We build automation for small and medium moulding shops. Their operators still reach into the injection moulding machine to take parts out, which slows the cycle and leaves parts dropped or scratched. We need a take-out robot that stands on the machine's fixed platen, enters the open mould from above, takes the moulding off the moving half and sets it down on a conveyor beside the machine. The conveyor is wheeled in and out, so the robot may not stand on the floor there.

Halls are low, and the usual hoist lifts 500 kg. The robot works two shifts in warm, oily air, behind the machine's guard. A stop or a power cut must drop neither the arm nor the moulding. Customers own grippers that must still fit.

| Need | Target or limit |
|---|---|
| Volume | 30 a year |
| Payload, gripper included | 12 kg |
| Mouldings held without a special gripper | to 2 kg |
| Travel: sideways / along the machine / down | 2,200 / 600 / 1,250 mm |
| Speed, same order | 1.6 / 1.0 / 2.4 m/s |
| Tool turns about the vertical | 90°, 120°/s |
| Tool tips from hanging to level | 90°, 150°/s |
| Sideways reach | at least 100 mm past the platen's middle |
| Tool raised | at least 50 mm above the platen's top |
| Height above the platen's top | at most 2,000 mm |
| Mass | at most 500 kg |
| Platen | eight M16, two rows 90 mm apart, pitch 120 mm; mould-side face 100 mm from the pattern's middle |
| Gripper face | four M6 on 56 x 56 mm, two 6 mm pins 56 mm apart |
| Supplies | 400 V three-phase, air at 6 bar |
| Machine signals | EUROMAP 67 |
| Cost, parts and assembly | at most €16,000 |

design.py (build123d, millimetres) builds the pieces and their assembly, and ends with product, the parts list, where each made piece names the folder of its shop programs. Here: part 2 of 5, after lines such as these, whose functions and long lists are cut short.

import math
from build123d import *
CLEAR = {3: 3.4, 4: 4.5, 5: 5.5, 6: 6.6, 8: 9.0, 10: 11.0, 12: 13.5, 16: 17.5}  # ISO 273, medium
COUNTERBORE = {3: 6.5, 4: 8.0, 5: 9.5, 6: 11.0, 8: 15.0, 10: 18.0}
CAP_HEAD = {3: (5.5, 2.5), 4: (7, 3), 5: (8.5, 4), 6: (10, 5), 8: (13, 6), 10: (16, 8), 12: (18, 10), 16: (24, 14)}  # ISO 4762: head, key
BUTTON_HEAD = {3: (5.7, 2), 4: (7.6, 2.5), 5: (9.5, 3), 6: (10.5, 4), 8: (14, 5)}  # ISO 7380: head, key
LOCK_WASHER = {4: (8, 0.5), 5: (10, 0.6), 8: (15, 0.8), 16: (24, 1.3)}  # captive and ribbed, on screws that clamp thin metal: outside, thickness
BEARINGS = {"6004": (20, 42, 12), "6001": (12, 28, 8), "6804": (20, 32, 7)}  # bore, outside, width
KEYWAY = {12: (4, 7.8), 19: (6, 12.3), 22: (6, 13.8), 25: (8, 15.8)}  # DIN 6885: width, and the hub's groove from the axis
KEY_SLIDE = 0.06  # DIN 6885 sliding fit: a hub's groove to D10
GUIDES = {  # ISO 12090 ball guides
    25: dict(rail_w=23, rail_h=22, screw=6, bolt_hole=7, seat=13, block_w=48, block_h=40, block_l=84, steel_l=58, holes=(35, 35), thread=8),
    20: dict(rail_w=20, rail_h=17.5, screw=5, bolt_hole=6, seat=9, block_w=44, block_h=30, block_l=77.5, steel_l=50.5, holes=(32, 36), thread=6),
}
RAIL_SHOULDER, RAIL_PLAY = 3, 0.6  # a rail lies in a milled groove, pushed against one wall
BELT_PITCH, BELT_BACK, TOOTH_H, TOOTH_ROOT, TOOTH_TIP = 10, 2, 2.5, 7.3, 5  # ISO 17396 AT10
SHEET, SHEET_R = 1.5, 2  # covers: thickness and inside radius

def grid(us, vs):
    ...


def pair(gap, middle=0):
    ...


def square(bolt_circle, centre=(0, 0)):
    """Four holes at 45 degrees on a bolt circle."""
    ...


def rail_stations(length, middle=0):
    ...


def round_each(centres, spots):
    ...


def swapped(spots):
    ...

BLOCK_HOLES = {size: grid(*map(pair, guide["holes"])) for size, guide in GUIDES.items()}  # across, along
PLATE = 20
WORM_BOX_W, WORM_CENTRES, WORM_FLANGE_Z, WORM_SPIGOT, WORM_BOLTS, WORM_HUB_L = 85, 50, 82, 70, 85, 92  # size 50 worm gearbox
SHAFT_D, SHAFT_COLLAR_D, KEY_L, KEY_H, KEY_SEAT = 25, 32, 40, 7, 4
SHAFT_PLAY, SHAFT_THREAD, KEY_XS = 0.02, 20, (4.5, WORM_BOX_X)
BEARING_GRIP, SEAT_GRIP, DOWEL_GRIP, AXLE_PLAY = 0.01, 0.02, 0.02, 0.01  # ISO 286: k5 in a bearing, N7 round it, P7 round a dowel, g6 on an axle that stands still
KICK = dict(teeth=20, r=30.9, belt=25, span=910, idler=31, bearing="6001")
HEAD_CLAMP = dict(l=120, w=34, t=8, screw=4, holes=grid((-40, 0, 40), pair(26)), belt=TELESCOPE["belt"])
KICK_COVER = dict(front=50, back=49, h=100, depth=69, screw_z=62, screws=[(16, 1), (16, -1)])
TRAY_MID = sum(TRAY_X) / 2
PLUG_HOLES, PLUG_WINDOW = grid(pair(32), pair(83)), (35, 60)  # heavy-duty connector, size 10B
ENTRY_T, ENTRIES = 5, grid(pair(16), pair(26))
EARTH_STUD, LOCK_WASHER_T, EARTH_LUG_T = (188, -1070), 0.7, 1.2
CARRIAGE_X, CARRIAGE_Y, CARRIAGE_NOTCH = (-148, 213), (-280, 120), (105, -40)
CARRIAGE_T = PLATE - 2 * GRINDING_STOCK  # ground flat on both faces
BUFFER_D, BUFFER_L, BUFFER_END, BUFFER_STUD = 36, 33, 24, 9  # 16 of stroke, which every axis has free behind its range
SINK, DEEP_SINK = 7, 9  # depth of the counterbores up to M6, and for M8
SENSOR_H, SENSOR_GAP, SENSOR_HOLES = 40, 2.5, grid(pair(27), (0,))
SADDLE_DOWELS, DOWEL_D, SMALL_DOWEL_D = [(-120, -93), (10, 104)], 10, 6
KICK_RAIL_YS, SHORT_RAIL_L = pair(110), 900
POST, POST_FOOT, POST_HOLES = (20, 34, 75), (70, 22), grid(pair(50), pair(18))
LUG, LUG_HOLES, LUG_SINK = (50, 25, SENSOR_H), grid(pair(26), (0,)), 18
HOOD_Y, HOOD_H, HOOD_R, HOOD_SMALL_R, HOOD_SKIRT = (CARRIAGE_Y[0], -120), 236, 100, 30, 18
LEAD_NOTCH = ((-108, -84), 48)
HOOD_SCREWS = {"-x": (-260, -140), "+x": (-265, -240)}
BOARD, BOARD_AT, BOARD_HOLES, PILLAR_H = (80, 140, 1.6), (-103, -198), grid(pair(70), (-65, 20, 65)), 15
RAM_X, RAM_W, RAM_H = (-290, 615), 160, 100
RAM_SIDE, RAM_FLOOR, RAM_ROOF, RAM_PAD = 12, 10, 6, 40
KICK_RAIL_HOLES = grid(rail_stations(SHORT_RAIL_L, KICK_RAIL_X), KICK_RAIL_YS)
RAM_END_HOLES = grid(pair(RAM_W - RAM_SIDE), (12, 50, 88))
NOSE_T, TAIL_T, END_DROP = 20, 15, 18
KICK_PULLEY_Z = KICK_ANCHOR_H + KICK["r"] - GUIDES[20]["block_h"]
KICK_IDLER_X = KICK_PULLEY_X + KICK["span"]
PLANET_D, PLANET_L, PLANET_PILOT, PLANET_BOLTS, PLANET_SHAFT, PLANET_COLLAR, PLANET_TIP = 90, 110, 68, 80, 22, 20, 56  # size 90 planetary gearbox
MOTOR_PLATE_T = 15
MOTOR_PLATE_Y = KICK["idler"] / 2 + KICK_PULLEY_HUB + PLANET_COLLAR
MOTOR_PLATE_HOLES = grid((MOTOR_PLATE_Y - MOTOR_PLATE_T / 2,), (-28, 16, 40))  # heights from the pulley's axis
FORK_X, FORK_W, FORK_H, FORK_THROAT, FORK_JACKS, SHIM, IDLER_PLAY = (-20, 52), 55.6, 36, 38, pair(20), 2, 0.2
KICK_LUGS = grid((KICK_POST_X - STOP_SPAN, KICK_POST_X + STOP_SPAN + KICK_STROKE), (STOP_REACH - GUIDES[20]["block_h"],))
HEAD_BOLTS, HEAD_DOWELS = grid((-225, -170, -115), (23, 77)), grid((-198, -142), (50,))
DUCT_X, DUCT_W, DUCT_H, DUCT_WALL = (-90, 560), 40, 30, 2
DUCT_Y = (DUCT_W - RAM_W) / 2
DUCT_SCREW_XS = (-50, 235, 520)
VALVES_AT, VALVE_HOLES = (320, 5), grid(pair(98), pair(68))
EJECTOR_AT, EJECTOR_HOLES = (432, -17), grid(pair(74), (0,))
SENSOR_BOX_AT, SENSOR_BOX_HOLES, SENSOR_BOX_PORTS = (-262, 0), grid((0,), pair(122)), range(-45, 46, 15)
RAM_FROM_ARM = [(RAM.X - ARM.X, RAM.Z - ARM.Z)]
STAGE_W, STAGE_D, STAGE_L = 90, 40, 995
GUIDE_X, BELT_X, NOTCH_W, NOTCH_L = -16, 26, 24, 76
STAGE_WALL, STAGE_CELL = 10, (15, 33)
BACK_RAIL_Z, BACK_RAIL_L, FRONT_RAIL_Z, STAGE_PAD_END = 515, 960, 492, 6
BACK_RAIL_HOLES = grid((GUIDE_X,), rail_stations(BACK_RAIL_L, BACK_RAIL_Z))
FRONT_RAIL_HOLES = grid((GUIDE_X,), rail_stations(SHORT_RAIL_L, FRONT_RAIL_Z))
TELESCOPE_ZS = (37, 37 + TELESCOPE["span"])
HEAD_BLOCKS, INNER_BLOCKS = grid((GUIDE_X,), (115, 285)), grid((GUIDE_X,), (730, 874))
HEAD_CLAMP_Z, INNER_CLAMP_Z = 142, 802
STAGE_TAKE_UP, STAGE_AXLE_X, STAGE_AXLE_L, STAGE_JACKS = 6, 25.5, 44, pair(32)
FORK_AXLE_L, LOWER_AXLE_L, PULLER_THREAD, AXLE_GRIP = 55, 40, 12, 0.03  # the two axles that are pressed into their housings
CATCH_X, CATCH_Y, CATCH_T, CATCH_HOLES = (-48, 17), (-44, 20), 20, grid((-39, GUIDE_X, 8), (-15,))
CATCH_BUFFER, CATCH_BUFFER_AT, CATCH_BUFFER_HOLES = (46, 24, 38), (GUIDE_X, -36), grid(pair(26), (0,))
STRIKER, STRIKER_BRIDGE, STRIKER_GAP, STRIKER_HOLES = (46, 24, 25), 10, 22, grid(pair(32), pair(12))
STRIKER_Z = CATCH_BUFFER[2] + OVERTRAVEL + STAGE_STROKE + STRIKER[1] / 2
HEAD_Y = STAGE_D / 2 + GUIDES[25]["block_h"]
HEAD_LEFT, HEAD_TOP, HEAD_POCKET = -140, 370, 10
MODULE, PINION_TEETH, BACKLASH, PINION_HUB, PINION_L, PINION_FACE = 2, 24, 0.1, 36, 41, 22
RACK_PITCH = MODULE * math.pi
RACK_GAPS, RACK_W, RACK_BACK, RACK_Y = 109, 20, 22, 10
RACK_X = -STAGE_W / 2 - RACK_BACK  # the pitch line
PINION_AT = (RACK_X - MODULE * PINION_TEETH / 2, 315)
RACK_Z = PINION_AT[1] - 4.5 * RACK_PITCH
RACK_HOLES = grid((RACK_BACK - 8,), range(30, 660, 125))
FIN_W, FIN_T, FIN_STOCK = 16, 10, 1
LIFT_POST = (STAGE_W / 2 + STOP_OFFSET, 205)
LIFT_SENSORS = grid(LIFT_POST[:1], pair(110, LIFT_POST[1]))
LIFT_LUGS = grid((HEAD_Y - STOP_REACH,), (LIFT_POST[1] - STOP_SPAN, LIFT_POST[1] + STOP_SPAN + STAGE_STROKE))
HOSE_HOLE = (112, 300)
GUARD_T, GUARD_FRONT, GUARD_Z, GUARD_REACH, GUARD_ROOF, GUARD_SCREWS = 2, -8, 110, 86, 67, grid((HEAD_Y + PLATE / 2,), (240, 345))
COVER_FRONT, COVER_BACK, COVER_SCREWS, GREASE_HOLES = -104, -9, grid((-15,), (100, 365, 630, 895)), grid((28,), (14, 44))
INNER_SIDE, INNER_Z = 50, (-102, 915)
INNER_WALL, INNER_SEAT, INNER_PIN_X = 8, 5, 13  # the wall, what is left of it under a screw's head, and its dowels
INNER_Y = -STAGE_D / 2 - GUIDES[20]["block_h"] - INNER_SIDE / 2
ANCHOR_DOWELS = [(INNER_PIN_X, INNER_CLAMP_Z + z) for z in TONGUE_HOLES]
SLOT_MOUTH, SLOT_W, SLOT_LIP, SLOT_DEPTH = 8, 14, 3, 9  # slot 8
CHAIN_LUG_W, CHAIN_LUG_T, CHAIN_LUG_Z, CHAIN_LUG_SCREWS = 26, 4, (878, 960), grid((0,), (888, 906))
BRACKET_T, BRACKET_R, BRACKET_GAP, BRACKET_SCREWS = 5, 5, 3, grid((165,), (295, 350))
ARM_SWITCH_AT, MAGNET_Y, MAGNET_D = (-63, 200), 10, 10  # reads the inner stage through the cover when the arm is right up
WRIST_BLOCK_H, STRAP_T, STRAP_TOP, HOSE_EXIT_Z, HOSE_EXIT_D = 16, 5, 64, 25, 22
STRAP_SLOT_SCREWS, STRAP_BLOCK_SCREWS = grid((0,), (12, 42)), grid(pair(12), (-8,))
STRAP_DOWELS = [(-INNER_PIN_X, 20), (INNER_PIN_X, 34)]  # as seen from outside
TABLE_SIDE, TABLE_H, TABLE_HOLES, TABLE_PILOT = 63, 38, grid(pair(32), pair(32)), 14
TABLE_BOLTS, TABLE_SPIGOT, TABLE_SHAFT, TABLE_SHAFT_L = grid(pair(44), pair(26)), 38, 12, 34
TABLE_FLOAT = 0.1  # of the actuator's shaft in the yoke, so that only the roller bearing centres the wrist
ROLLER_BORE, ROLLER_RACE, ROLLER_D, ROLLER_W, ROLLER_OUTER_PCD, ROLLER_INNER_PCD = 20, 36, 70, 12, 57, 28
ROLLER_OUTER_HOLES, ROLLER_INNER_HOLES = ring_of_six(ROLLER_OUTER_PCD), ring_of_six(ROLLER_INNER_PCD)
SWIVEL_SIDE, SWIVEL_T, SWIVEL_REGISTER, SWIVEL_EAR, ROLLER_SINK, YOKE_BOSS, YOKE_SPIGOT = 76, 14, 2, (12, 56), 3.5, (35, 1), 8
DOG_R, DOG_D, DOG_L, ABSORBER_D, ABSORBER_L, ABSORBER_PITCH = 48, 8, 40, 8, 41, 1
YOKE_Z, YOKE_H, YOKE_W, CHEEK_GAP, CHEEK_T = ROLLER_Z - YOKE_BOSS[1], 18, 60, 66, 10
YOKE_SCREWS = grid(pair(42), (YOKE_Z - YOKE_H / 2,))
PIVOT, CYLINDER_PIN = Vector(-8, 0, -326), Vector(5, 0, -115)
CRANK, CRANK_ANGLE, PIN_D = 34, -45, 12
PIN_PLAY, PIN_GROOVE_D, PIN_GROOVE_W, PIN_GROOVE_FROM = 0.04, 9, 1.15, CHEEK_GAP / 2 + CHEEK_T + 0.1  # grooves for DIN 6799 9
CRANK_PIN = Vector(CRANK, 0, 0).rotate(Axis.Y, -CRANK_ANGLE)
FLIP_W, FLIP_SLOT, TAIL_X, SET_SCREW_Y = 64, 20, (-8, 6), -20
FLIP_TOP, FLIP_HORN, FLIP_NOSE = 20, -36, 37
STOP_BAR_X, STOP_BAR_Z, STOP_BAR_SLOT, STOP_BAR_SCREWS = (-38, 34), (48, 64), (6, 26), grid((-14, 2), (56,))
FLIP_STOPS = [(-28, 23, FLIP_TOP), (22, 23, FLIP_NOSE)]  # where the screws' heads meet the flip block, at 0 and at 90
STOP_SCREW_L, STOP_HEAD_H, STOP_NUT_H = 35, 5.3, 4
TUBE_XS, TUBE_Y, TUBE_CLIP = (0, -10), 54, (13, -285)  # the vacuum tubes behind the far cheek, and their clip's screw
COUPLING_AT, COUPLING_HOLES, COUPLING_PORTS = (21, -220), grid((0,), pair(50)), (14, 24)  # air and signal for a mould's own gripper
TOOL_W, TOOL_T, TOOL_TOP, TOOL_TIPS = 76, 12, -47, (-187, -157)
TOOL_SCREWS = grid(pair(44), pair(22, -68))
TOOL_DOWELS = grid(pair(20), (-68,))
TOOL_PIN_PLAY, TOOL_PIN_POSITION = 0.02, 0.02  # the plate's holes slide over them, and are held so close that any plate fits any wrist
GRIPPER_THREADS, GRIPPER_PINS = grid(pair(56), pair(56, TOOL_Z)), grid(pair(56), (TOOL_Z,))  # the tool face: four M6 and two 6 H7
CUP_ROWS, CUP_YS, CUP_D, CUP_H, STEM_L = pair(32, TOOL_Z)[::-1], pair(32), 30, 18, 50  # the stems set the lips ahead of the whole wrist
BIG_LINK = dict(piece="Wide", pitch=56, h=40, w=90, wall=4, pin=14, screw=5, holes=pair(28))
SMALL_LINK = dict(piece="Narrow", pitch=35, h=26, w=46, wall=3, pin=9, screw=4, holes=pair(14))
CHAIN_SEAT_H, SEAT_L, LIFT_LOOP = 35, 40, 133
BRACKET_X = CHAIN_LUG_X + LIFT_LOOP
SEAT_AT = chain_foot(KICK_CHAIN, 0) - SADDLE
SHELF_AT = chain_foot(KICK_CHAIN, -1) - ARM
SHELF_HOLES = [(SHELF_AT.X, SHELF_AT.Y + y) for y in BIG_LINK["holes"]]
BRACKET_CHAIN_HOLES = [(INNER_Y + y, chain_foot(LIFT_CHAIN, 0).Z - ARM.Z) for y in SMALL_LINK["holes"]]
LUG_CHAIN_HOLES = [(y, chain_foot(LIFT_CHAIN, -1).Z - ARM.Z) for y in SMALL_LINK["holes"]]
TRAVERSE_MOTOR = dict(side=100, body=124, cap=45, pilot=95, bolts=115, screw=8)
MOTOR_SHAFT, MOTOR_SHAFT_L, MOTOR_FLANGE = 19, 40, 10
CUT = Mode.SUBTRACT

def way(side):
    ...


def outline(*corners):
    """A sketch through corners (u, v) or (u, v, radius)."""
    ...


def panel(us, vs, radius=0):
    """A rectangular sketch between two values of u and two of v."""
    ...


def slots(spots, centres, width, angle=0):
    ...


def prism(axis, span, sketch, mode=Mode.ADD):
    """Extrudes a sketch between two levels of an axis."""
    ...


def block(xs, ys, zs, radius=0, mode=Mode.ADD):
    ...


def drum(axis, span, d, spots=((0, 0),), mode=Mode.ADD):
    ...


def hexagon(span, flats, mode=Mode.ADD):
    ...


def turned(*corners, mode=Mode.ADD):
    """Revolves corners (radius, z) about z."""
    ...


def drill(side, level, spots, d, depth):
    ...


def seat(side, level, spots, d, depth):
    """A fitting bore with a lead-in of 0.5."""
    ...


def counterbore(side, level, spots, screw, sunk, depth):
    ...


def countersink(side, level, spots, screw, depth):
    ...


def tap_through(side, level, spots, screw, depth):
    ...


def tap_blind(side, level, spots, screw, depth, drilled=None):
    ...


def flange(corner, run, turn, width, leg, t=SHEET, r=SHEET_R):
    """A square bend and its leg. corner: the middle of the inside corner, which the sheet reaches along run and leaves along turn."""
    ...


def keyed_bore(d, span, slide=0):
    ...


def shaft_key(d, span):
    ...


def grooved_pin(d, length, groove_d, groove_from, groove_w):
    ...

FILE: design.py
def hood_arch(grow, foot):
    left, right, top = CARRIAGE_X[0] - grow, CARRIAGE_X[1] + grow, HOOD_H + grow
    return [(left, foot), (left, top, HOOD_SMALL_R + grow), (right, top, HOOD_R + grow), (right, foot)]


def make_hood_wrapper():
    right = CARRIAGE_X[1]
    with BuildPart() as piece:
        prism("y", HOOD_Y, outline(*hood_arch(SHEET, -HOOD_SKIRT), *reversed(hood_arch(0, -HOOD_SKIRT))))
        prism("x", (right, right + SHEET), panel((SEAT_AT.Y - BIG_LINK["w"] / 2 - 5, 0), (-2 * HOOD_SKIRT, CHAIN_SEAT_H + BIG_LINK["h"] + 8), 5), CUT)  # the kick chain's way out
        for (side, ys), edge in zip(HOOD_SCREWS.items(), CARRIAGE_X):
            drill(side, edge + way(side).X * SHEET, grid(ys, (PLATE / 2 - CARRIAGE_T,)), CLEAR[5], SHEET)
    return piece.part


def make_hood_front():
    with BuildPart() as piece:
        prism("y", (0, SHEET), outline(*hood_arch(0, 0)))
    return piece.part


def make_hood_back():
    with BuildPart() as piece:
        prism("y", (-SHEET, 0), outline(*hood_arch(0, 0)))
        prism("y", (-SHEET, 0), panel(pair(80, TRAY_MID), (-10, 36), 5), CUT)  # the traverse chain's cables
        prism("y", (-SHEET, 0), panel(LEAD_NOTCH[0], (-10, LEAD_NOTCH[1]), 5), CUT)  # the kick switches' leads
    return piece.part


def make_distribution_board():
    with BuildPart() as piece:
        block(pair(BOARD[0]), pair(BOARD[1]), (0, BOARD[2]))
        drill("+z", BOARD[2], BOARD_HOLES, 3.2, BOARD[2])
    return piece.part


# ================================================================ ram
def rail_groove(size, middle):
    """Its two walls; the first is the rail's datum."""
    left, right = pair(GUIDES[size]["rail_w"], middle)
    return (left, right + RAIL_PLAY)


def ram_profile():
    """As extruded, with a pad under each side for a rail's groove."""
    half = RAM_W / 2
    side = [(half - RAM_PAD, 0, 1), (half - RAM_PAD, -RAIL_SHOULDER, 1), (half, -RAIL_SHOULDER, 3), (half, RAM_H, 3)]
    with BuildPart() as profile:
        prism("x", RAM_X, outline(*side, *[(-y, z, r) for y, z, r in reversed(side)]))
        prism("x", RAM_X, panel(pair(RAM_W - 2 * RAM_SIDE), (RAM_FLOOR, RAM_H - RAM_ROOF), 4), CUT)
    return profile.part


def make_ram():
    profile = ram_profile()
    with BuildPart() as piece:
        add(profile)
        for y in KICK_RAIL_YS:
            block(RAM_X, rail_groove(20, y), (-RAIL_SHOULDER, 0), mode=CUT)
        block((KICK_IDLER_X - 45, RAM_X[1] + 20), pair(FORK_W + 0.4), (0, RAM_FLOOR), 8, CUT)  # guides the take-up fork
        tap_through("-z", 0, KICK_RAIL_HOLES, 5, RAM_FLOOR)
        tap_through("-y", -RAM_W / 2, HEAD_BOLTS, 8, RAM_SIDE)
        seat("-y", -RAM_W / 2, HEAD_DOWELS, DOWEL_D - DOWEL_GRIP, RAM_SIDE)
        tap_through("+y", RAM_W / 2, round_each(KICK_LUGS, LUG_HOLES), 8, RAM_SIDE)
        tap_through("+z", RAM_H, grid(DUCT_SCREW_XS, (DUCT_Y,)) + round_each([VALVES_AT], VALVE_HOLES), 4, RAM_ROOF)
        tap_through("+z", RAM_H, round_each([EJECTOR_AT], EJECTOR_HOLES) + round_each([SENSOR_BOX_AT], SENSOR_BOX_HOLES), 4, RAM_ROOF)
        tap_blind("-x", RAM_X[0], RAM_END_HOLES, 6, 18)
        tap_blind("+x", RAM_X[1], RAM_END_HOLES, 6, 18)
    return piece.part


def make_nose_plate():
    with BuildPart() as piece:
        prism("x", (-NOSE_T, 0), panel(pair(RAM_W), (-END_DROP, RAM_H), 3))
        prism("x", (-NOSE_T, 0), panel(pair(KICK["belt"] + 9), (-2 * END_DROP, KICK_PULLEY_Z + KICK["r"] + 12), 9), CUT)  # the belt's two runs
        drill("-x", -NOSE_T, RAM_END_HOLES + round_each([(0, KICK_PULLEY_Z)], MOTOR_PLATE_HOLES), CLEAR[6], NOSE_T)
    return piece.part


def make_tail_plate():
    with BuildPart() as piece:
        prism("x", (0, TAIL_T), panel(pair(RAM_W), (-END_DROP, RAM_H), 3))
        drill("+x", TAIL_T, RAM_END_HOLES + grid(FORK_JACKS, (KICK_PULLEY_Z,)), CLEAR[6], TAIL_T)
    return piece.part


def make_motor_plate():
    half, middle = KICK_COVER["front"], MOTOR_PLATE_Y - MOTOR_PLATE_T / 2
    with BuildPart() as piece:
        prism("y", pair(MOTOR_PLATE_T, middle), panel(pair(2 * half), pair(KICK_COVER["h"]), 2))
        seat("+y", MOTOR_PLATE_Y, [(0, 0)], PLANET_PILOT, MOTOR_PLATE_T)
        drill("+y", MOTOR_PLATE_Y, square(PLANET_BOLTS), CLEAR[6], MOTOR_PLATE_T)
        tap_blind("+x", half, MOTOR_PLATE_HOLES, 6, 12)
        for along, side in KICK_COVER["screws"]:
            tap_blind("+z" if side > 0 else "-z", side * KICK_COVER["h"] / 2, [(along, middle)], 4, 8)
    return piece.part


def make_take_up_fork():
    with BuildPart() as piece:
        block(FORK_X, pair(FORK_W), pair(FORK_H), 2)
        block((FORK_X[0] - 20, FORK_THROAT), pair(KICK["idler"] + 2 * SHIM + IDLER_PLAY), pair(FORK_H), 9, CUT)
        seat("+y", FORK_W / 2, [(0, 0)], BEARINGS["6001"][0] - AXLE_GRIP, FORK_W)
        tap_through("+x", FORK_X[1], grid(FORK_JACKS, (0,)), 6, FORK_X[1] - FORK_THROAT + 3)
    return piece.part


def make_duct():
    with BuildPart() as piece:
        prism("x", DUCT_X, panel(pair(DUCT_W), (0, DUCT_H)))
        prism("x", DUCT_X, panel(pair(DUCT_W - 2 * DUCT_WALL), (DUCT_WALL, DUCT_H - DUCT_WALL)), CUT)
        drill("-z", 0, grid(DUCT_SCREW_XS, (0,)), CLEAR[4], DUCT_WALL)
        drill("+z", DUCT_H, grid(DUCT_SCREW_XS, (0,)), 9, DUCT_WALL)  # the way in for its screws
    return piece.part


# ================================================================ head and telescope
def make_head_plate():
    back, half = HEAD_Y + PLATE, STAGE_W / 2
    with BuildPart() as piece:
        prism("y", (HEAD_Y, back), outline((-half, 68, 8), (half, 68, 8), (half, 131, 9), (220, 131, 8), (220, 257, 8), (185, HEAD_TOP, 8), (HEAD_LEFT, HEAD_TOP, 3), (HEAD_LEFT, 215, 8)))
        drill("+y", back, [PINION_AT], PLANET_D + 1, HEAD_POCKET)
        seat("+y", back - HEAD_POCKET, [PINION_AT], PLANET_PILOT, PLATE - HEAD_POCKET)
        drill("+y", back, square(PLANET_BOLTS, PINION_AT), CLEAR[6], PLATE)
        counterbore("+y", back, round_each(HEAD_BLOCKS, BLOCK_HOLES[25]), 6, SINK, PLATE)
        counterbore("+y", back, round_each([LIFT_POST], swapped(POST_HOLES)), 8, DEEP_SINK, PLATE)
        counterbore("+y", back, round_each([(BELT_X, HEAD_CLAMP_Z)], swapped(HEAD_CLAMP["holes"])), 4, SINK, PLATE)
        drill("+y", back, round_each(RAM_FROM_ARM, HEAD_BOLTS), CLEAR[8], PLATE)
        seat("+y", back, round_each(RAM_FROM_ARM, HEAD_DOWELS), DOWEL_D, PLATE)
        drill("+y", back, [HOSE_HOLE], 32, PLATE)
        tap_through("+y", back, BRACKET_SCREWS, 6, PLATE)
        tap_blind("-y", HEAD_Y, round_each(LIFT_SENSORS, swapped(SENSOR_HOLES)), 4, 9)
        tap_blind("-x", HEAD_LEFT, GUARD_SCREWS, 4, 8)
    return piece.part


def make_pinion():
    pitch_r = MODULE * PINION_TEETH / 2
    pressure = math.radians(20)
    base, tip, root = pitch_r * math.cos(pressure), pitch_r + MODULE, pitch_r - 1.25 * MODULE

    def flank(r, side):
        roll = math.acos(min(1, base / r))
        angle = (RACK_PITCH / 2 - BACKLASH) / (2 * pitch_r) + (math.tan(pressure) - pressure) - (math.tan(roll) - roll)
        return (r * math.cos(angle), side * r * math.sin(angle))

    with BuildSketch() as tooth:
        with BuildLine():
            Polyline(flank(base, -1), flank(root - 1, -1), flank(root - 1, 1), flank(base, 1))
            for side in (-1, 1):
                Spline(*[flank(base + (tip - base) * (k / 5) ** 1.5, side) for k in range(6)])
            ThreePointArc(flank(tip, -1), (tip, 0), flank(tip, 1))
        make_face()
    with BuildPart() as piece:
        with BuildSketch(Plane.XY.offset(PINION_L - PINION_FACE)):
            Circle(root)
            with PolarLocations(0, PINION_TEETH):
                add(tooth.sketch)
        extrude(amount=PINION_FACE)
        drum("z", (0, PINION_L), PINION_HUB)
        seat("-z", 0, [(0, 0)], PLANET_SHAFT, PINION_L)
        keyed_bore(PLANET_SHAFT, (0, PINION_L))
    return piece.part


def make_rack():
    """Along z, its pitch line on x = 0, teeth toward -x."""
    half, slope = (RACK_PITCH / 2 + BACKLASH) / 2, math.tan(math.radians(20))
    gap = outline(*[(x, side * (half - x * slope)) for x, side in ((-MODULE, -1), (1.25 * MODULE, -1), (1.25 * MODULE, 1), (-MODULE, 1))])
    with BuildPart() as piece:
        with BuildSketch(Plane.XZ):
            add(panel((-MODULE, RACK_BACK), (0, RACK_GAPS * RACK_PITCH)))
            with Locations(*[(0, (k + 0.5) * RACK_PITCH) for k in range(RACK_GAPS)]):
                add(gap, mode=CUT)
        extrude(amount=-RACK_W)
        countersink("+y", RACK_W, RACK_HOLES, 5, RACK_W)
    return piece.part


def make_pinion_guard():
    """Side, front and roof; the rack passes the roof's edge."""
    low, top, roof = GUARD_Z + 15, HEAD_TOP - GUARD_T - SHEET_R, (GUARD_FRONT + SHEET_R, HEAD_Y - 1)
    with BuildPart() as piece:
        block((HEAD_LEFT - GUARD_T, HEAD_LEFT), (roof[0], HEAD_Y + PLATE), (low, top))
        flange((HEAD_LEFT, GUARD_FRONT, (low + top) / 2), "-y", "+x", top - low, 10, GUARD_T)
        prism("y", (GUARD_FRONT - GUARD_T, GUARD_FRONT), outline((HEAD_LEFT + 8, top), (HEAD_LEFT + 8, low), (HEAD_LEFT + 25, GUARD_Z - 5, 12),
                                                                (HEAD_LEFT + GUARD_REACH, GUARD_Z + 50, 12), (HEAD_LEFT + GUARD_REACH, top, 5)))
        flange((HEAD_LEFT, sum(roof) / 2, top + SHEET_R), "+z", "+x", roof[1] - roof[0], GUARD_ROOF, GUARD_T)
        prism("x", (HEAD_LEFT - GUARD_T, HEAD_LEFT), slots([(roof[1] + 1.5, top)], 3, 3, 90), CUT)  # bend relief
        drill("-x", HEAD_LEFT - GUARD_T, GUARD_SCREWS, CLEAR[4], GUARD_T)
        drill("-y", GUARD_FRONT - GUARD_T, round_each([ARM_SWITCH_AT], swapped(SENSOR_HOLES)), CLEAR[4], GUARD_T)
    return piece.part


def make_chain_bracket():
    inside, face = BRACKET_X + BRACKET_T, HEAD_Y - BRACKET_T
    low, tab, high, shelf = 260, 293, 365, SHELF_AT.Z - BRACKET_T
    near, far = INNER_Y + SMALL_LINK["w"] / 2 + BRACKET_GAP, SHELF_AT.Y + BIG_LINK["w"] / 2
    front, neck = INNER_Y - SMALL_LINK["w"] / 2, shelf - BRACKET_R
    with BuildPart() as piece:
        prism("x", (BRACKET_X, inside), outline((front, low, 5), (face - BRACKET_R, low), (face - BRACKET_R, high), (far, high, 5), (far, neck), (near, neck), (near, tab, 5), (front, tab, 5)))
        flange((inside, face, (low + high) / 2), "+y", "+x", high - low, 44, BRACKET_T, BRACKET_R)
        flange((inside, (near + far) / 2, shelf), "+z", "+x", far - near, 75, BRACKET_T, BRACKET_R)
        drill("-y", face, BRACKET_SCREWS, CLEAR[6], BRACKET_T)
        tap_through("+z", SHELF_AT.Z, SHELF_HOLES, 5, BRACKET_T)
        tap_through("-x", BRACKET_X, BRACKET_CHAIN_HOLES, 4, BRACKET_T)
    return piece.part


def stage_profile():
    """As extruded, with a pad on both faces for a rail's groove, and stock on the rack's fin."""
    (left, right), (front, back), span, wall, cell = pair(STAGE_W), pair(STAGE_D), (0, STAGE_L), STAGE_WALL, STAGE_CELL
    half = [(right, back, 1), (STAGE_PAD_END, back, 1), (STAGE_PAD_END, back + RAIL_SHOULDER, 1), (left, back + RAIL_SHOULDER, 1)]
    fin = [(left, RACK_Y + FIN_STOCK), (left - FIN_W, RACK_Y + FIN_STOCK, 1), (left - FIN_W, RACK_Y - FIN_T, 1), (left, RACK_Y - FIN_T, 1)]
    with BuildPart() as profile:
        prism("z", span, outline(*[(x, -y, r) for x, y, r in reversed(half)], *half, *fin))
        block((left + wall, cell[0] - wall), (front + wall, back - wall), span, 1.5, CUT)
        block(cell, (front + wall, back - wall), span, 1.5, CUT)
    return profile.part


def make_middle_stage():
    (left, right), (front, back), span, wall, cell = pair(STAGE_W), pair(STAGE_D), (0, STAGE_L), STAGE_WALL, STAGE_CELL
    profile = stage_profile()
    with BuildPart() as piece:
        add(profile)
        block(rail_groove(25, GUIDE_X), (back, back + RAIL_SHOULDER), span, mode=CUT)
        block(rail_groove(20, GUIDE_X), (front - RAIL_SHOULDER, front), span, mode=CUT)
        block((left - FIN_W, left), (RACK_Y, RACK_Y + FIN_STOCK), span, mode=CUT)
        for zs in ((-20, NOTCH_L), (STAGE_L - NOTCH_L, STAGE_L + 20)):
            prism("y", (front, back), panel(pair(NOTCH_W + IDLER_PLAY, BELT_X), zs, 9), CUT)
        seat("+x", right, [(0, TELESCOPE_ZS[0])], BEARINGS["6001"][0] - AXLE_GRIP, right - cell[0] + wall)
        prism("x", (cell[0] - wall, right), slots([(0, TELESCOPE_ZS[1])], STAGE_TAKE_UP, BEARINGS["6001"][0] + 0.1, 90), CUT)
        drill("+z", STAGE_L, [(STAGE_AXLE_X + x, 0) for x in STAGE_JACKS], CLEAR[4], STAGE_L - TELESCOPE_ZS[1])
        tap_blind("-z", 0, CATCH_HOLES, 6, 19)
        tap_through("+y", back, BACK_RAIL_HOLES, 6, wall)
        tap_through("-y", front, FRONT_RAIL_HOLES, 5, wall)
        tap_through("+y", RACK_Y, round_each([(RACK_X, RACK_Z)], RACK_HOLES), 5, FIN_T)
        tap_through("+x", right, round_each(LIFT_LUGS, swapped(LUG_HOLES)), 8, right - cell[1])
        tap_blind("-x", left, COVER_SCREWS, 4, 8)
        tap_blind("+x", right, COVER_SCREWS, 4, 8)
    return piece.part


def make_take_up_axle():
    r, half = (BEARINGS["6001"][0] - AXLE_PLAY) / 2, STAGE_AXLE_L / 2
    with BuildPart() as piece:
        turned((0, -half), (r - 1, -half), (r, 1 - half), (r, half - 1), (r - 1, half), (0, half))
        tap_through("+x", 2 * r, grid((0,), STAGE_JACKS), 4, 4 * r)
    return piece.part


def pressed_axle(length):
    """Tight in its housing, a slip fit in its bearings; the thread takes a puller."""
    r = (BEARINGS["6001"][0] - AXLE_PLAY) / 2
    with BuildPart() as piece:
        turned((0, -length), (r - 1, -length), (r, 1 - length), (r, -1), (r - 1, 0), (0, 0))
        tap_blind("+z", 0, [(0, 0)], 6, PULLER_THREAD)
    return piece.part


def make_fork_axle():
    return pressed_axle(FORK_AXLE_L)


def make_stage_axle():
    return pressed_axle(LOWER_AXLE_L)


def make_catch_block():
    """Under the middle stage's end, which is z = 0."""
    with BuildPart() as piece:
        block(CATCH_X, CATCH_Y, (-CATCH_T, 0), 3)
        counterbore("-z", -CATCH_T, CATCH_HOLES + round_each([CATCH_BUFFER_AT], CATCH_BUFFER_HOLES), 6, SINK, CATCH_T)
    return piece.part


def make_striker():
    """Straddles the rail below the lower guide block; z = 0 is the inner stage's face."""
    width, length, height = STRIKER
    with BuildPart() as piece:
        block(pair(width), pair(length), (0, height))
        block(pair(STRIKER_GAP), pair(length), (STRIKER_BRIDGE, height), mode=CUT)
        tap_blind("-z", 0, STRIKER_HOLES, 5, 13)
    return piece.part


def make_arm_cover():
    with BuildPart() as piece:
        block(pair(STAGE_W - 2 * SHEET_R), (COVER_FRONT - SHEET, COVER_FRONT), (0, STAGE_L))
        for side, x in zip(("-x", "+x"), pair(STAGE_W)):
            flange((x, COVER_FRONT, STAGE_L / 2), side, "+y", STAGE_L, COVER_BACK - COVER_FRONT)
            drill(side, x + way(side).X * SHEET, COVER_SCREWS, CLEAR[4], SHEET)
        drill("-y", COVER_FRONT - SHEET, GREASE_HOLES, 9, SHEET)
    return piece.part


def make_inner_stage():
    half, holes = INNER_SIDE / 2, round_each([(0, z) for _, z in INNER_BLOCKS], BLOCK_HOLES[20]) + round_each([(0, STRIKER_Z)], STRIKER_HOLES)
    with BuildPart() as piece:
        with BuildSketch(Plane.XY.offset(INNER_Z[0])):
            RectangleRounded(INNER_SIDE, INNER_SIDE, 2)
            RectangleRounded(INNER_SIDE - 2 * INNER_WALL, INNER_SIDE - 2 * INNER_WALL, 0.5, mode=CUT)
            for side in (-1, 1):
                add(panel(pair(SLOT_W + 5), (side * (half - 1), side * (half - SLOT_DEPTH - 2.5)), 1))
                add(panel(pair(SLOT_W), (side * (half - SLOT_LIP), side * (half - SLOT_DEPTH))), mode=CUT)
                add(panel(pair(SLOT_MOUTH), (side * half, side * (half - SLOT_LIP))), mode=CUT)
        extrude(amount=INNER_Z[1] - INNER_Z[0])
        counterbore("-y", -half, holes, 5, INNER_SIDE - INNER_SEAT, INNER_SIDE)  # for the guide blocks and the striker
        seat("-y", -half, [(x, INNER_Z[0] + z) for x, z in STRAP_DOWELS], SMALL_DOWEL_D - DOWEL_GRIP, INNER_WALL)
        seat("+y", half, [(-x, INNER_Z[0] + z) for x, z in STRAP_DOWELS] + ANCHOR_DOWELS, SMALL_DOWEL_D - DOWEL_GRIP, INNER_WALL)
        drill("-x", -half, [(MAGNET_Y, ARM_SWITCH_AT[1])], MAGNET_D + 0.1, INNER_WALL)
        drill("+x", half, CHAIN_LUG_SCREWS, CLEAR[4], INNER_WALL)
        drill("+x", half, [(0, INNER_Z[0] + HOSE_EXIT_Z)], HOSE_EXIT_D, INNER_SIDE)
    return piece.part


def make_chain_lug():
    with BuildPart() as piece:
        prism("x", (0, CHAIN_LUG_T), panel(pair(CHAIN_LUG_W), CHAIN_LUG_Z, 3))
        tap_through("+x", CHAIN_LUG_T, CHAIN_LUG_SCREWS, 4, CHAIN_LUG_T)
        tap_through("+x", CHAIN_LUG_T, LUG_CHAIN_HOLES, 4, CHAIN_LUG_T)
    return piece.part


# ================================================================ wrist
def make_wrist_block():
    with BuildPart() as piece:
        block(pair(INNER_SIDE), pair(INNER_SIDE), (-WRIST_BLOCK_H, 0), 2)
        counterbore("+z", 0, TABLE_HOLES, 5, 6, WRIST_BLOCK_H)
        seat("-z", -WRIST_BLOCK_H, [(0, 0)], TABLE_PILOT, WRIST_BLOCK_H)
        tap_blind("-y", -INNER_SIDE / 2, STRAP_BLOCK_SCREWS, 5, 13)
        tap_blind("+y", INNER_SIDE / 2, STRAP_BLOCK_SCREWS, 5, 13)
    return piece.part


def make_wrist_strap():
    with BuildPart() as piece:
        prism("y", pair(STRAP_T), panel(pair(INNER_SIDE), (0.5 - WRIST_BLOCK_H, STRAP_TOP), 3))
        drill("+y", STRAP_T / 2, STRAP_SLOT_SCREWS, CLEAR[6], STRAP_T)
        drill("+y", STRAP_T / 2, STRAP_BLOCK_SCREWS, CLEAR[5], STRAP_T)
        seat("+y", STRAP_T / 2, STRAP_DOWELS, SMALL_DOWEL_D, STRAP_T)
    return piece.part


def make_swivel_plate():
    """Under the actuator, which is at z = 0. The corner between its two ears is round, for the dog to pass."""
    half, (root, reach), floor = SWIVEL_SIDE / 2, SWIVEL_EAR, SWIVEL_REGISTER - SWIVEL_T
    side = [(reach, -half, 2), (reach, -root, 2), (half, -root, 5.5)]
    with BuildPart() as piece:
        prism("z", (-SWIVEL_T, 0), outline((-half, -half, 12), *side, (half, half, half), *[(y, x, r) for x, y, r in reversed(side)]))
        seat("-z", -SWIVEL_T, [(0, 0)], ROLLER_D, SWIVEL_REGISTER)
        seat("-z", floor, [(0, 0)], TABLE_SPIGOT, -floor)
        counterbore("-z", floor, TABLE_BOLTS, 5, 5.5, -floor)
        tap_through("-z", floor, ROLLER_OUTER_HOLES, 3, -floor)
        for side in ("-x", "-y"):
            tap_through(side, -half, [(DOG_R, -SWIVEL_T / 2)], ABSORBER_D, half - root)
    return piece.part

def make_yoke():
    (left, right), (front, back), ear, (boss, rise) = pair(YOKE_W), pair(CHEEK_GAP), DOG_D, YOKE_BOSS
    side = [(left, back, 1), (right, back, 1), (right, ear, 7), (DOG_R + ear, ear, 5)]
    with BuildPart() as piece:
        prism("z", (-YOKE_H, 0), outline(*[(x, -y, r) for x, y, r in side], *reversed(side)))
        drum("z", (0, rise), boss)
        drum("z", (rise, rise + YOKE_SPIGOT), ROLLER_BORE - SHAFT_PLAY)
        seat("+z", rise + YOKE_SPIGOT, [(0, 0)], TABLE_SHAFT + TABLE_FLOAT, YOKE_H + rise + YOKE_SPIGOT)
        keyed_bore(TABLE_SHAFT, (-YOKE_H, rise + YOKE_SPIGOT), KEY_SLIDE)
        seat("-z", -YOKE_H, [(DOG_R, 0)], DOG_D - DOWEL_GRIP, YOKE_H)
        counterbore("-z", -YOKE_H, ROLLER_INNER_HOLES, 3, SINK, YOKE_H + rise)
        for side, y in zip(("-y", "+y"), (front, back)):
            tap_blind(side, y, round_each([(0, -YOKE_Z)], YOKE_SCREWS), 6, 12)
    return piece.part


def make_near_cheek():
    """About the flip pivot, its inner face on y = 0."""
    (left, right), top, pin = pair(YOKE_W, -PIVOT.X), YOKE_Z - PIVOT.Z, CYLINDER_PIN - PIVOT
    _, outside, width = BEARINGS["6804"]
    with BuildPart() as piece:
        prism("y", (-CHEEK_T, 0), outline((left, top, 2), (left, left, 20), (-left, left, 20), (right, 45, 30), (right, top, 2)))
        prism("y", (-CHEEK_T, 0), slots([(-PIVOT.X, 112)], 70, 24, 90), CUT)
        seat("+y", 0, [(0, 0)], outside, width)  # H7: the cheek slides over the bearing, which is tight on its shaft
        drill("+y", 0, [(0, 0)], outside - 4, CHEEK_T)
        seat("+y", 0, [(pin.X, pin.Z)], PIN_D, CHEEK_T)
        drill("+y", 0, round_each([(-PIVOT.X, -PIVOT.Z)], YOKE_SCREWS), CLEAR[6], CHEEK_T)
        drill("+y", 0, STOP_BAR_SCREWS, CLEAR[8], CHEEK_T)
    return piece.part


def make_far_cheek():
    near = make_near_cheek()
    with BuildPart() as piece:
        mirror(near, Plane.XZ)
        tap_through("+y", CHEEK_T, round_each([(-PIVOT.X, -PIVOT.Z)], [TUBE_CLIP, *round_each([COUPLING_AT], COUPLING_HOLES)]), 4, CHEEK_T)
    return piece.part


def make_flip_block():
    back, face = TAIL_X
    with BuildPart() as piece:
        prism("y", pair(FLIP_W), outline((FLIP_HORN, FLIP_TOP, 2), (16, FLIP_TOP, 15), (FLIP_NOSE, -12, 12), (FLIP_NOSE, -FLIP_NOSE, 8), (face, -FLIP_NOSE, 9),
                                         (face, -90, 2), (back, -90, 2), (back, -42, 12), (FLIP_HORN, 4, 12)))
        prism("x", (FLIP_HORN, FLIP_NOSE), slots([(0, 0)], 74, FLIP_SLOT, 90), CUT)  # room for the rod end
        seat("+y", FLIP_W / 2, [(0, 0)], BEARINGS["6804"][0], FLIP_W)
        seat("+y", FLIP_W / 2, [(CRANK_PIN.X, CRANK_PIN.Z)], PIN_D - DOWEL_GRIP, FLIP_W)
        counterbore("-x", back, TOOL_SCREWS, 6, SINK, face - back)
        seat("-x", back, TOOL_DOWELS, SMALL_DOWEL_D - DOWEL_GRIP, face - back)
        tap_through("+z", FLIP_TOP, [(0, SET_SCREW_Y)], 6, 14)
    return piece.part


def make_stop_bar():
    """Ties the cheeks together above the flip block, and carries the two stop screws; the piston rod passes its slot."""
    (low, high), (slot_from, slot_w) = STOP_BAR_Z, STOP_BAR_SLOT
    with BuildPart() as piece:
        block(STOP_BAR_X, pair(CHEEK_GAP), STOP_BAR_Z, 2)
        block((slot_from, STOP_BAR_X[1] + 20), pair(slot_w), STOP_BAR_Z, 7, CUT)
        tap_through("+z", high, [stop[:2] for stop in FLIP_STOPS], 8, high - low)
        for side, y in zip(("-y", "+y"), pair(CHEEK_GAP)):
            tap_blind(side, y, STOP_BAR_SCREWS, 8, 17.5)
    return piece.part


def make_flip_shaft():
    r, half = (BEARINGS["6804"][0] + BEARING_GRIP) / 2, CHEEK_GAP / 2 + BEARINGS["6804"][2]
    with BuildPart() as piece:
        turned((0, -half), (r - 1, -half), (r, 1 - half), (r, half - 1), (r - 1, half), (0, half))
    return piece.part


def make_cylinder_pin():
    with BuildPart() as piece:
        grooved_pin(PIN_D - PIN_PLAY, CHEEK_GAP + 2 * CHEEK_T + 8, PIN_GROOVE_D, PIN_GROOVE_FROM, PIN_GROOVE_W)
    return piece.part


def make_tool_plate():
    face, (near, far) = TAIL_X[1], pair(TOOL_W)
    with BuildPart() as piece:
        prism("x", (face, face + TOOL_T), outline((near, TOOL_TOP, 2), (near, TOOL_TIPS[0], 2), (far, TOOL_TIPS[1], 2), (far, TOOL_TOP, 2)))
        tap_through("-x", face, TOOL_SCREWS + GRIPPER_THREADS, 6, TOOL_T)
        seat("-x", face, TOOL_DOWELS, SMALL_DOWEL_D + TOOL_PIN_PLAY, TOOL_T)
        seat("-x", face, GRIPPER_PINS, SMALL_DOWEL_D, TOOL_T)
        tap_blind("-x", face, grid(CUP_YS, CUP_ROWS), 5, 5, 8)
        tap_blind("+y", far, grid((face + 7.5,), CUP_ROWS), 6, 7, far - CUP_YS[0] + 4)  # a vacuum passage for each row of cups
    return piece.part


# ================================================================ standard and bought parts
def make_screw(kind, d, length):
    tip = [(0, -length), (0.4 * d, -length), (d / 2, 0.1 * d - length)]
    with BuildPart() as piece:
        if kind == "Cap":
            (head, key), top = CAP_HEAD[d], d
            turned(*tip, (d / 2, 0), (head / 2, 0), (head / 2, 0.9 * d), (head / 2 - 0.1 * d, d), (0, d))
        elif kind == "Button":
            (head, key), top = BUTTON_HEAD[d], 0.55 * d
            turned(*tip, (d / 2, 0), (head / 2, 0), (head / 2, 0.2 * top), (0.42 * head, 0.6 * top), (0.65 * key, top), (0, top))
        else:
            key, top = BUTTON_HEAD[d][1], 0
            turned(*tip, (d / 2, -0.62 * d), (1.12 * d, 0), (0, 0))
        hexagon((top - 0.4 * d, top), key, CUT)
    return piece.part


def make_locking_screw(kind, d, length):
    """A screw and its captive lock washer, whose underside is z = 0. The washer is drawn pressed flat, without its ribs"""
    (outside, t), screw = LOCK_WASHER[d], make_screw(kind, d, length)
    with BuildPart() as piece:
        drum("z", (0, t), outside)
        with Locations((0, 0, t)):
            add(screw)
    return piece.part


def make_set_screw():
    with BuildPart() as piece:
        turned((0, -10), (2.4, -10), (3, -9.4), (3, 0), (0, 0))
        hexagon((-3.9, 0), 3, CUT)
    return piece.part


def make_stop_screw():
    with BuildPart() as piece:
        hexagon((0, STOP_HEAD_H), 13)
        drum("z", (-STOP_SCREW_L, 0), 8)
    return piece.part


def make_nut(d, flats, height):
    with BuildPart() as piece:
        hexagon((0, height), flats)
        Hole(d / 2)
    return piece.part


def make_ring(bore, outside, width):
    with BuildPart() as piece:
        drum("z", (0, width), outside)
        Hole(bore / 2)
    return piece.part


def make_bearing(name):
    """Inner and outer ring."""
    bore, outside, width = BEARINGS[name]
    race = bore + 0.32 * (outside - bore)
    return make_ring(bore, race, width), make_ring(race + 0.1, outside, width)


def make_dowel(d, length):
    with BuildPart() as piece:
        drum("z", (0, length), d)
        chamfer(piece.edges().filter_by(GeomType.CIRCLE), d / 10)
    return piece.part


def make_e_clip(groove, outside, t):
    with BuildPart() as piece:
        add(make_ring(groove, outside, t))
        block((0, outside), pair(0.85 * groove), (0, t), mode=CUT)
    return piece.part


def make_key():
    width = KEYWAY[SHAFT_D][0]
    with BuildPart() as piece:
        prism("x", (0, KEY_H), slots([(0, 0)], KEY_L - width, width, 90))
    return piece.part


def make_slot_nut():
    """z = 0 is the profile's face."""
    with BuildPart() as piece:
        block(pair(SLOT_W - 0.6), pair(20), (-SLOT_LIP - 5, -SLOT_LIP))
        block(pair(SLOT_MOUTH - 0.4), pair(20), (-SLOT_LIP, -0.5))
        Hole(3)
    return piece.part


def make_pillar():
    with BuildPart() as piece:
        hexagon((0, PILLAR_H), 5.5)
        drum("z", (-6, 0), 3)
        drill("+z", PILLAR_H, [(0, 0)], 3, 7)
    return piece.part


def rail_section(size, play=0):
    half, top = GUIDES[size]["rail_w"] / 2 + play, GUIDES[size]["rail_h"]
    side = [(half, 0), (half, top - 11), (half - 3, top - 8), (half - 3, top - 6), (half, top - 3), (half, top + play)]
    return outline(*side, *[(-x, z) for x, z in reversed(side)])


def make_rail(size, length):
    guide = GUIDES[size]
    with BuildPart() as piece:
        prism("y", pair(length), rail_section(size))
        drill("+z", guide["rail_h"], grid((0,), rail_stations(length)), guide["bolt_hole"], guide["rail_h"])
        drill("+z", guide["rail_h"], grid((0,), rail_stations(length)), COUNTERBORE[guide["screw"]], guide["rail_h"] - guide["seat"])
    return piece.part


def make_guide_block(size):
    guide = GUIDES[size]
    with BuildPart() as piece:
        prism("y", pair(guide["steel_l"]), panel(pair(guide["block_w"]), (5, guide["block_h"])))
        prism("y", pair(guide["block_l"]), panel(pair(guide["block_w"] - 1), (5.5, guide["block_h"] - 1), 2))  # end caps and wipers
        prism("y", pair(guide["block_l"]), rail_section(size, 0.03), CUT)
        drill("+z", guide["block_h"], BLOCK_HOLES[size], guide["screw"], guide["thread"] + 1)
    return piece.part


def make_belt(drive):
    """Round a wheel at the origin and one on +x. It is an open length whose ends meet in a clamp, half of its teeth each; drawn closed"""
    r, span, half_turn = drive["r"], drive["span"], drive["teeth"] // 2
    teeth = [(x, -90) for x in range(0, span, BELT_PITCH)] + [(span, -90 + 180 * k / half_turn) for k in range(half_turn)]
    teeth += [(span - x, angle + 180) for x, angle in teeth]
    form = [(r, -TOOTH_ROOT / 2), (r - TOOTH_H, -TOOTH_TIP / 2), (r - TOOTH_H, TOOTH_TIP / 2), (r, TOOTH_ROOT / 2)]
    toothed_side = Wire.make_polygon([Vector(x, 0) + Vector(corner).rotate(Axis.Z, angle) for x, angle in teeth for corner in form])
    back = slots([(span / 2, 0)], span, 2 * (r + BELT_BACK)).wire()
    with BuildPart() as piece:
        extrude(Pos(0, 0, -drive["belt"] / 2) * Face(back, [toothed_side]), drive["belt"], dir=(0, 0, 1), clean=False)
    return piece.part


def make_pulley(drive, width, bore, hub=0):
    r, half = drive["r"], width / 2
    with BuildPart() as piece:
        with BuildSketch():
            Circle(r)
            with PolarLocations(r, drive["teeth"]):
                Polygon((0.5, -4.1), (0.5, 4.1), (-TOOTH_H, 2.7), (-TOOTH_H, -2.7), align=None, mode=CUT)
        extrude(amount=half - 2, both=True)
        drum("z", (half - 2, half), 2 * r + 6)
        drum("z", (-half, 2 - half), 2 * r + 6)
        drum("z", (-half - hub, 0), bore + 20)
        keyed_bore(bore, (-half - hub, half))
    return piece.part


def motor_socket(motor, side):
    """Mouth of the power (1) or encoder (-1) plug; it looks toward the shaft's end."""
    return (motor["side"] / 2 + 11, 13 * side, 61 - motor["body"])


def make_motor_case(motor):
    """Flange, stator and encoder cap; the flange's face is z = 0."""
    side, end = motor["side"], -motor["body"]
    with BuildPart() as piece:
        block(pair(side), pair(side), (-MOTOR_FLANGE, 0), 5)
        with BuildSketch(Plane.XY.offset(end)) as stator:
            Rectangle(side - 6, side - 6)
            chamfer(stator.vertices(), 0.14 * side)
            with Locations(*square(motor["bolts"])):
                Circle(motor["screw"] + 1, mode=CUT)
        extrude(amount=-end - MOTOR_FLANGE)
        block(pair(side - 26), pair(side - 26), (end - motor["cap"], end), 16)
        chamfer(piece.edges().group_by(Axis.Z)[0], 3)
        drum("z", (0, 3), motor["pilot"])
        prism("y", (side / 2 - 4, side / 2 - 2.5), panel(pair(0.42 * side), (-0.8 * side, -0.25 * side), 2))  # rating plate
        for x, y, z in (motor_socket(motor, -1), motor_socket(motor, 1)):
            prism("y", pair(24, y), panel((x - 16, x + 12), (z - 48, z - 24), 4))
            drum("z", (z - 24, z), 20, [(x, y)])
        drill("+z", 0, square(motor["bolts"]), CLEAR[motor["screw"]], MOTOR_FLANGE)
        drum("z", (end - 20, 3), MOTOR_SHAFT + 0.1, mode=CUT)
        drum("z", (end + 22, -22), 0.5 * side + 1, mode=CUT)
        drum("z", (end - 26, end - 18), 38, mode=CUT)
    return piece.part


def make_motor_rotor(motor):
    end = -motor["body"]
    with BuildPart() as piece:
        drum("z", (end - 21, MOTOR_SHAFT_L), MOTOR_SHAFT)
        drum("z", (end + 22.1, -22.1), 0.5 * motor["side"])  # magnets
        drum("z", (end - 23, end - 21), 34)  # encoder disc
        shaft_key(MOTOR_SHAFT, (8, MOTOR_SHAFT_L - 3))
    return piece.part


def make_worm_housing():
    half, worm = WORM_BOX_W / 2, [(0, -WORM_CENTRES)]
    with BuildPart() as piece:
        prism("x", pair(WORM_BOX_W), panel((-84, 60), pair(120), 5))
        for side in (-1, 1):
            prism("x", (side * (half - 11), side * half), panel((-76, 52), pair(104), 6), CUT)
        prism("y", (-84, -79), panel(pair(66), pair(100), 4), CUT)
        for z in range(-36, 37, 12):
            block(pair(66), (-83, -79), pair(4, z))  # cooling ribs
        block(pair(66), (-14, 50), (-60, -56), 4, CUT)
        drum("z", (-60, -58), 50, worm, CUT)
        drum("x", pair(WORM_BOX_W), 100)
        drum("x", pair(WORM_HUB_L), WORM_SPIGOT)
        drum("z", (60, WORM_FLANGE_Z - 10), 66, worm)
        drum("z", (WORM_FLANGE_Z - 10, WORM_FLANGE_Z), 140, worm)  # adapter flange for the servo motor
        drill("+z", WORM_FLANGE_Z, worm, TRAVERSE_MOTOR["pilot"], 3.5)
        drill("+z", WORM_FLANGE_Z, square(TRAVERSE_MOTOR["bolts"], worm[0]), 8, 10)
        drill("-x", -half, square(WORM_BOLTS), 8, 14)
        drill("+x", half, square(WORM_BOLTS), 8, 14)
        drum("z", (-45, WORM_FLANGE_Z), 33, worm, CUT)
        drum("z", (43.9, 58.1), 47.1, worm, CUT)
        drum("x", pair(WORM_HUB_L), 40.1, mode=CUT)
        drum("x", pair(24.2), 80, mode=CUT)
    return piece.part


def make_worm():
    with BuildPart() as piece:
        drum("z", (-44.9, -32), 32.9)
        drum("z", (-32, 32), 21)
        drum("z", (32, WORM_FLANGE_Z - 4), 32.9)
        drum("z", (44, 58), 47)  # locating bearing
        keyed_bore(MOTOR_SHAFT, (WORM_FLANGE_Z - MOTOR_SHAFT_L - 1, WORM_FLANGE_Z))
    return piece.part


def make_worm_wheel():
    with BuildPart() as piece:
        drum("z", pair(WORM_HUB_L), 40)
        drum("z", pair(24), 78)
        keyed_bore(SHAFT_D, pair(WORM_HUB_L))
    return piece.part


def make_planetary_housing(motor):
    """The output flange's face is z = 0."""
    with BuildPart() as piece:
        drum("z", (30 - PLANET_L, 0), PLANET_D)
        block(pair(motor["side"]), pair(motor["side"]), (-PLANET_L, 30 - PLANET_L), 5)
        drum("z", (0, 6), PLANET_PILOT)
        drill("+z", 0, square(PLANET_BOLTS), 6, 14)
        drill("-z", -PLANET_L, square(motor["bolts"]), motor["screw"], 14)
        drill("-z", -PLANET_L, [(0, 0)], motor["pilot"], 3.5)
        drum("z", (-PLANET_L, -55), 36.1, mode=CUT)
        drum("z", (-85.1, -72.9), 52.1, mode=CUT)
        drum("z", (-55.1, -29.9), 71, mode=CUT)
        drum("z", (-30, 6), 30.1, mode=CUT)
    return piece.part


def make_planetary_input():
    with BuildPart() as piece:
        drum("z", (4 - PLANET_L, -62), 36)
        drum("z", (-85, -73), 52)  # locating bearing
        drum("z", (-62, -38), 14)  # sun
        keyed_bore(MOTOR_SHAFT, (-PLANET_L, MOTOR_SHAFT_L + 1 - PLANET_L))
    return piece.part


def make_planetary_output():
    with BuildPart() as piece:
        drum("z", (-55, -30), 70)  # carrier and planets
        drum("z", (-30, PLANET_COLLAR), 30)
        drum("z", (PLANET_COLLAR, PLANET_TIP), PLANET_SHAFT)
        shaft_key(PLANET_SHAFT, (PLANET_COLLAR + 3, PLANET_TIP - 3))
        drill("-z", -55, [(0, 0)], 15, 18)
        drill("+z", PLANET_TIP, [(0, 0)], 8, 20)
    return piece.part


def make_chain_link(size, eyes=True, pins=True):
    """Along +x from its eyes to its pins. The fixed end has no eyes and the moving end no pins; both have a foot in place of the crossbars."""
    pitch, half, wall, r = size["pitch"], size["w"] / 2, size["wall"], size["h"] / 2 - 1
    bar = pair(0.4 * pitch, pitch / 2)
    with BuildPart() as piece:
        block((r + 2, pitch - r - 2), (half - 2 * wall, half), (-r, r))
        if eyes:
            block((0, pitch / 2), (half - wall + 0.1, half), (-r, r))
            drum("y", (half - wall + 0.1, half), 2 * r)
            drum("y", (half - wall, half), size["pin"] + 0.2, mode=CUT)
        if pins:
            block((pitch / 2, pitch), (half - 2 * wall, half - wall - 0.1), (-r, r))
            drum("y", (half - 2 * wall, half - wall - 0.1), 2 * r, [(pitch, 0)])
            drum("y", (half - 2 * wall, half - 1), size["pin"], [(pitch, 0)])
        mirror(about=Plane.XZ)
        if eyes and pins:
            for side in (-1, 1):
                block(bar, pair(size["w"] - 3 * wall), (side * r, side * (r + 1 - wall)))
        else:
            foot = [z if eyes else -z for z in (r + 1, r + 1 - wall)]
            block(bar, pair(size["w"] - 3 * wall), foot)
            drum("z", foot, CLEAR[size["screw"]], grid((pitch / 2,), size["holes"]), CUT)
    return piece.part


def make_buffer():
    end, r = BUFFER_END / 2, BUFFER_D / 2
    with BuildPart() as piece:
        turned((0, -BUFFER_STUD), (4, -BUFFER_STUD), (4, 0), (end, 0), (r, 10, 10), (r, BUFFER_L - 10, 10), (end, BUFFER_L), (end - 5, BUFFER_L), (end - 5, 8), (0, 8))
    return piece.part


def make_catch_buffer():
    width, depth, height = CATCH_BUFFER
    with BuildPart() as piece:
        block(pair(width - 2), pair(depth - 2), (0, height), 3)
        for plate in ((0, 4), (height - 3, height)):
            block(pair(width), pair(depth), plate, 1)
        drill("-z", 0, CATCH_BUFFER_HOLES, 6, 8)
    return piece.part


def make_shock_absorber():
    """z = 0 is its stop face; the plunger is drawn pushed home"""
    with BuildPart() as piece:
        drum("z", (-ABSORBER_L, 0), ABSORBER_D)
        chamfer(piece.edges().filter_by(GeomType.CIRCLE), 0.6)
    return piece.part


def make_roller_ring(bore, outside):
    """The inner ring is tapped, the outer one counterbored."""
    with BuildPart() as piece:
        drum("z", (0, ROLLER_W), outside)
        Hole(bore / 2)
        if bore == ROLLER_BORE:
            drill("-z", 0, ROLLER_INNER_HOLES, 3, ROLLER_W)
        else:
            counterbore("-z", 0, ROLLER_OUTER_HOLES, 3, ROLLER_SINK, ROLLER_W)
    return piece.part


def make_arm_switch():
    with BuildPart() as piece:
        block(pair(36), pair(18), (0, 5), 2)
        block(pair(18), pair(18), (5, 44), 2)
        block(pair(18), pair(24), (44, 66), 2)
        drill("+z", 5, SENSOR_HOLES, CLEAR[4], 5)
    return piece.part


def make_magnet():
    with BuildPart() as piece:
        drum("z", (0, INNER_WALL), MAGNET_D)
    return piece.part


def make_tool_coupling():
    """The lines come in toward -z; a socket and a self-sealing coupling look down. y = 0 is the cheek's face."""
    with BuildPart() as piece:
        block(pair(16), (0, 4), pair(60))
        block(pair(16), (0, 29), pair(20), 2)
        drum("z", (-20, 15), 9, grid((0,), COUPLING_PORTS))
        drill("+y", 4, COUPLING_HOLES, CLEAR[4], 4)
    return piece.part


def make_sensor():
    with BuildPart() as piece:
        block(pair(36), pair(18), (0, 5), 2)
        block(pair(18), pair(18), (5, SENSOR_H), 2)
        drill("+z", 5, SENSOR_HOLES, CLEAR[4], 5)
    return piece.part


def make_socket():
    """Hangs under the tray's floor, which is at z = 0."""
    with BuildPart() as piece:
        block(pair(43), pair(93), (-6, 0), 4)
        block(pair(40), pair(73), (-26, -6), 4)
        for y in pair(50):
            block(pair(50), pair(12, y), (-26, -12), 2)  # locking levers
        block(*map(pair, PLUG_WINDOW), (-20, 0), 3, CUT)
        drill("+z", 0, PLUG_HOLES, 4, 6)
    return piece.part


def make_plug():
    with BuildPart() as piece:
        prism("x", pair(43), outline((-36.5, -26), (36.5, -26), (32, -58, 8), (-32, -58, 8)))
        drum("z", (-68, -58), 24, grid((0,), pair(28)))  # cable glands
    return piece.part


def make_air_union():
    with BuildPart() as piece:
        hexagon((-6, 0), 17)
        drum("z", (-18, 12), 14)
        Hole(3)
    return piece.part


def make_earth_lug():
    with BuildPart() as piece:
        prism("z", (0, EARTH_LUG_T), slots([(0, 6)], 12, 12, 90))
        drum("z", (0, 14), 7, [(0, 12)])
        Hole(3.2)
    return piece.part


def make_grommet():
    """Its groove takes the edge of the hood's notch; the leads lie in its slot."""
    (left, right), top = LEAD_NOTCH
    with BuildPart() as piece:
        prism("y", (-SHEET, 0), panel((left, right), (-10, top), 5))
        for ys in ((-SHEET - 2, -SHEET), (0, 2)):
            prism("y", ys, panel((left - 3, right + 3), (-10, top + 3), 8))
        block((left - 3, right + 3), pair(10), (-10, 0), mode=CUT)
        prism("y", pair(10), slots([((left + right) / 2, top - 7)], 7, 7), CUT)
    return piece.part


def make_hose_grommet():
    """z = 0 is the wall's outer face."""
    r, inside = HOSE_EXIT_D / 2, -INNER_WALL
    with BuildPart() as piece:
        turned((r - 1.5, 1.5), (r + 2, 1.5), (r + 2, 0), (r, 0), (r, inside), (r + 1, inside), (r + 1, inside - 1), (r - 1.5, inside - 1))
    return piece.part


def make_tube_clip():
    (x, z), face = TUBE_CLIP, CHEEK_GAP / 2 + CHEEK_T
    with BuildPart() as piece:
        block((min(TUBE_XS) - 6, max(TUBE_XS) + 6), (face, TUBE_Y + 5), pair(10, z), 2)
        block((0, x + 6), (face, face + 4), pair(10, z))
        drum("z", pair(10, z), 4.2, grid(TUBE_XS, (TUBE_Y,)), CUT)
        drill("+y", face + 4, [TUBE_CLIP], CLEAR[4], 4)
    return piece.part


def make_entry_plate():
    with BuildPart() as piece:
        block(pair(56), pair(96), (0, ENTRY_T), 5)
        drill("+z", ENTRY_T, PLUG_HOLES, CLEAR[4], ENTRY_T)
        drill("+z", ENTRY_T, ENTRIES, 10.5, ENTRY_T)
    return piece.part


def make_valve_block():
    with BuildPart() as piece:
        block(pair(110), pair(80), (0, 5), 3)
        block(pair(86), pair(80), (5, 28), 2)
        for x, coils in zip(range(-34, 35, 17), (2, 2, 1, 1, 1)):  # swivel, flip, gripper, vacuum, dump
            block(pair(15, x), pair(74), (28, 60), 2)
            for ys in ((-35, -12), (12, 35))[:coils]:
                block(pair(13, x), ys, (60, 84), 3)  # coil and plug
        drum("z", (60, 82), 14, [(34, 22)])  # pressure switch
        drill("+z", 5, VALVE_HOLES, CLEAR[4], 5)
    return piece.part


def make_vacuum_generator():
    with BuildPart() as piece:
        block(pair(86), pair(34), (0, 5), 3)
        block(pair(60), pair(34), (5, 78), 3)
        block((-30, -8), pair(26), (78, 118), 3)  # vacuum switch
        drum("z", (78, 122), 32, [(12, 0)])  # filter
        drum("z", (122, 140), 20, [(12, 0)])
        drill("+z", 5, EJECTOR_HOLES, CLEAR[4], 5)
    return piece.part
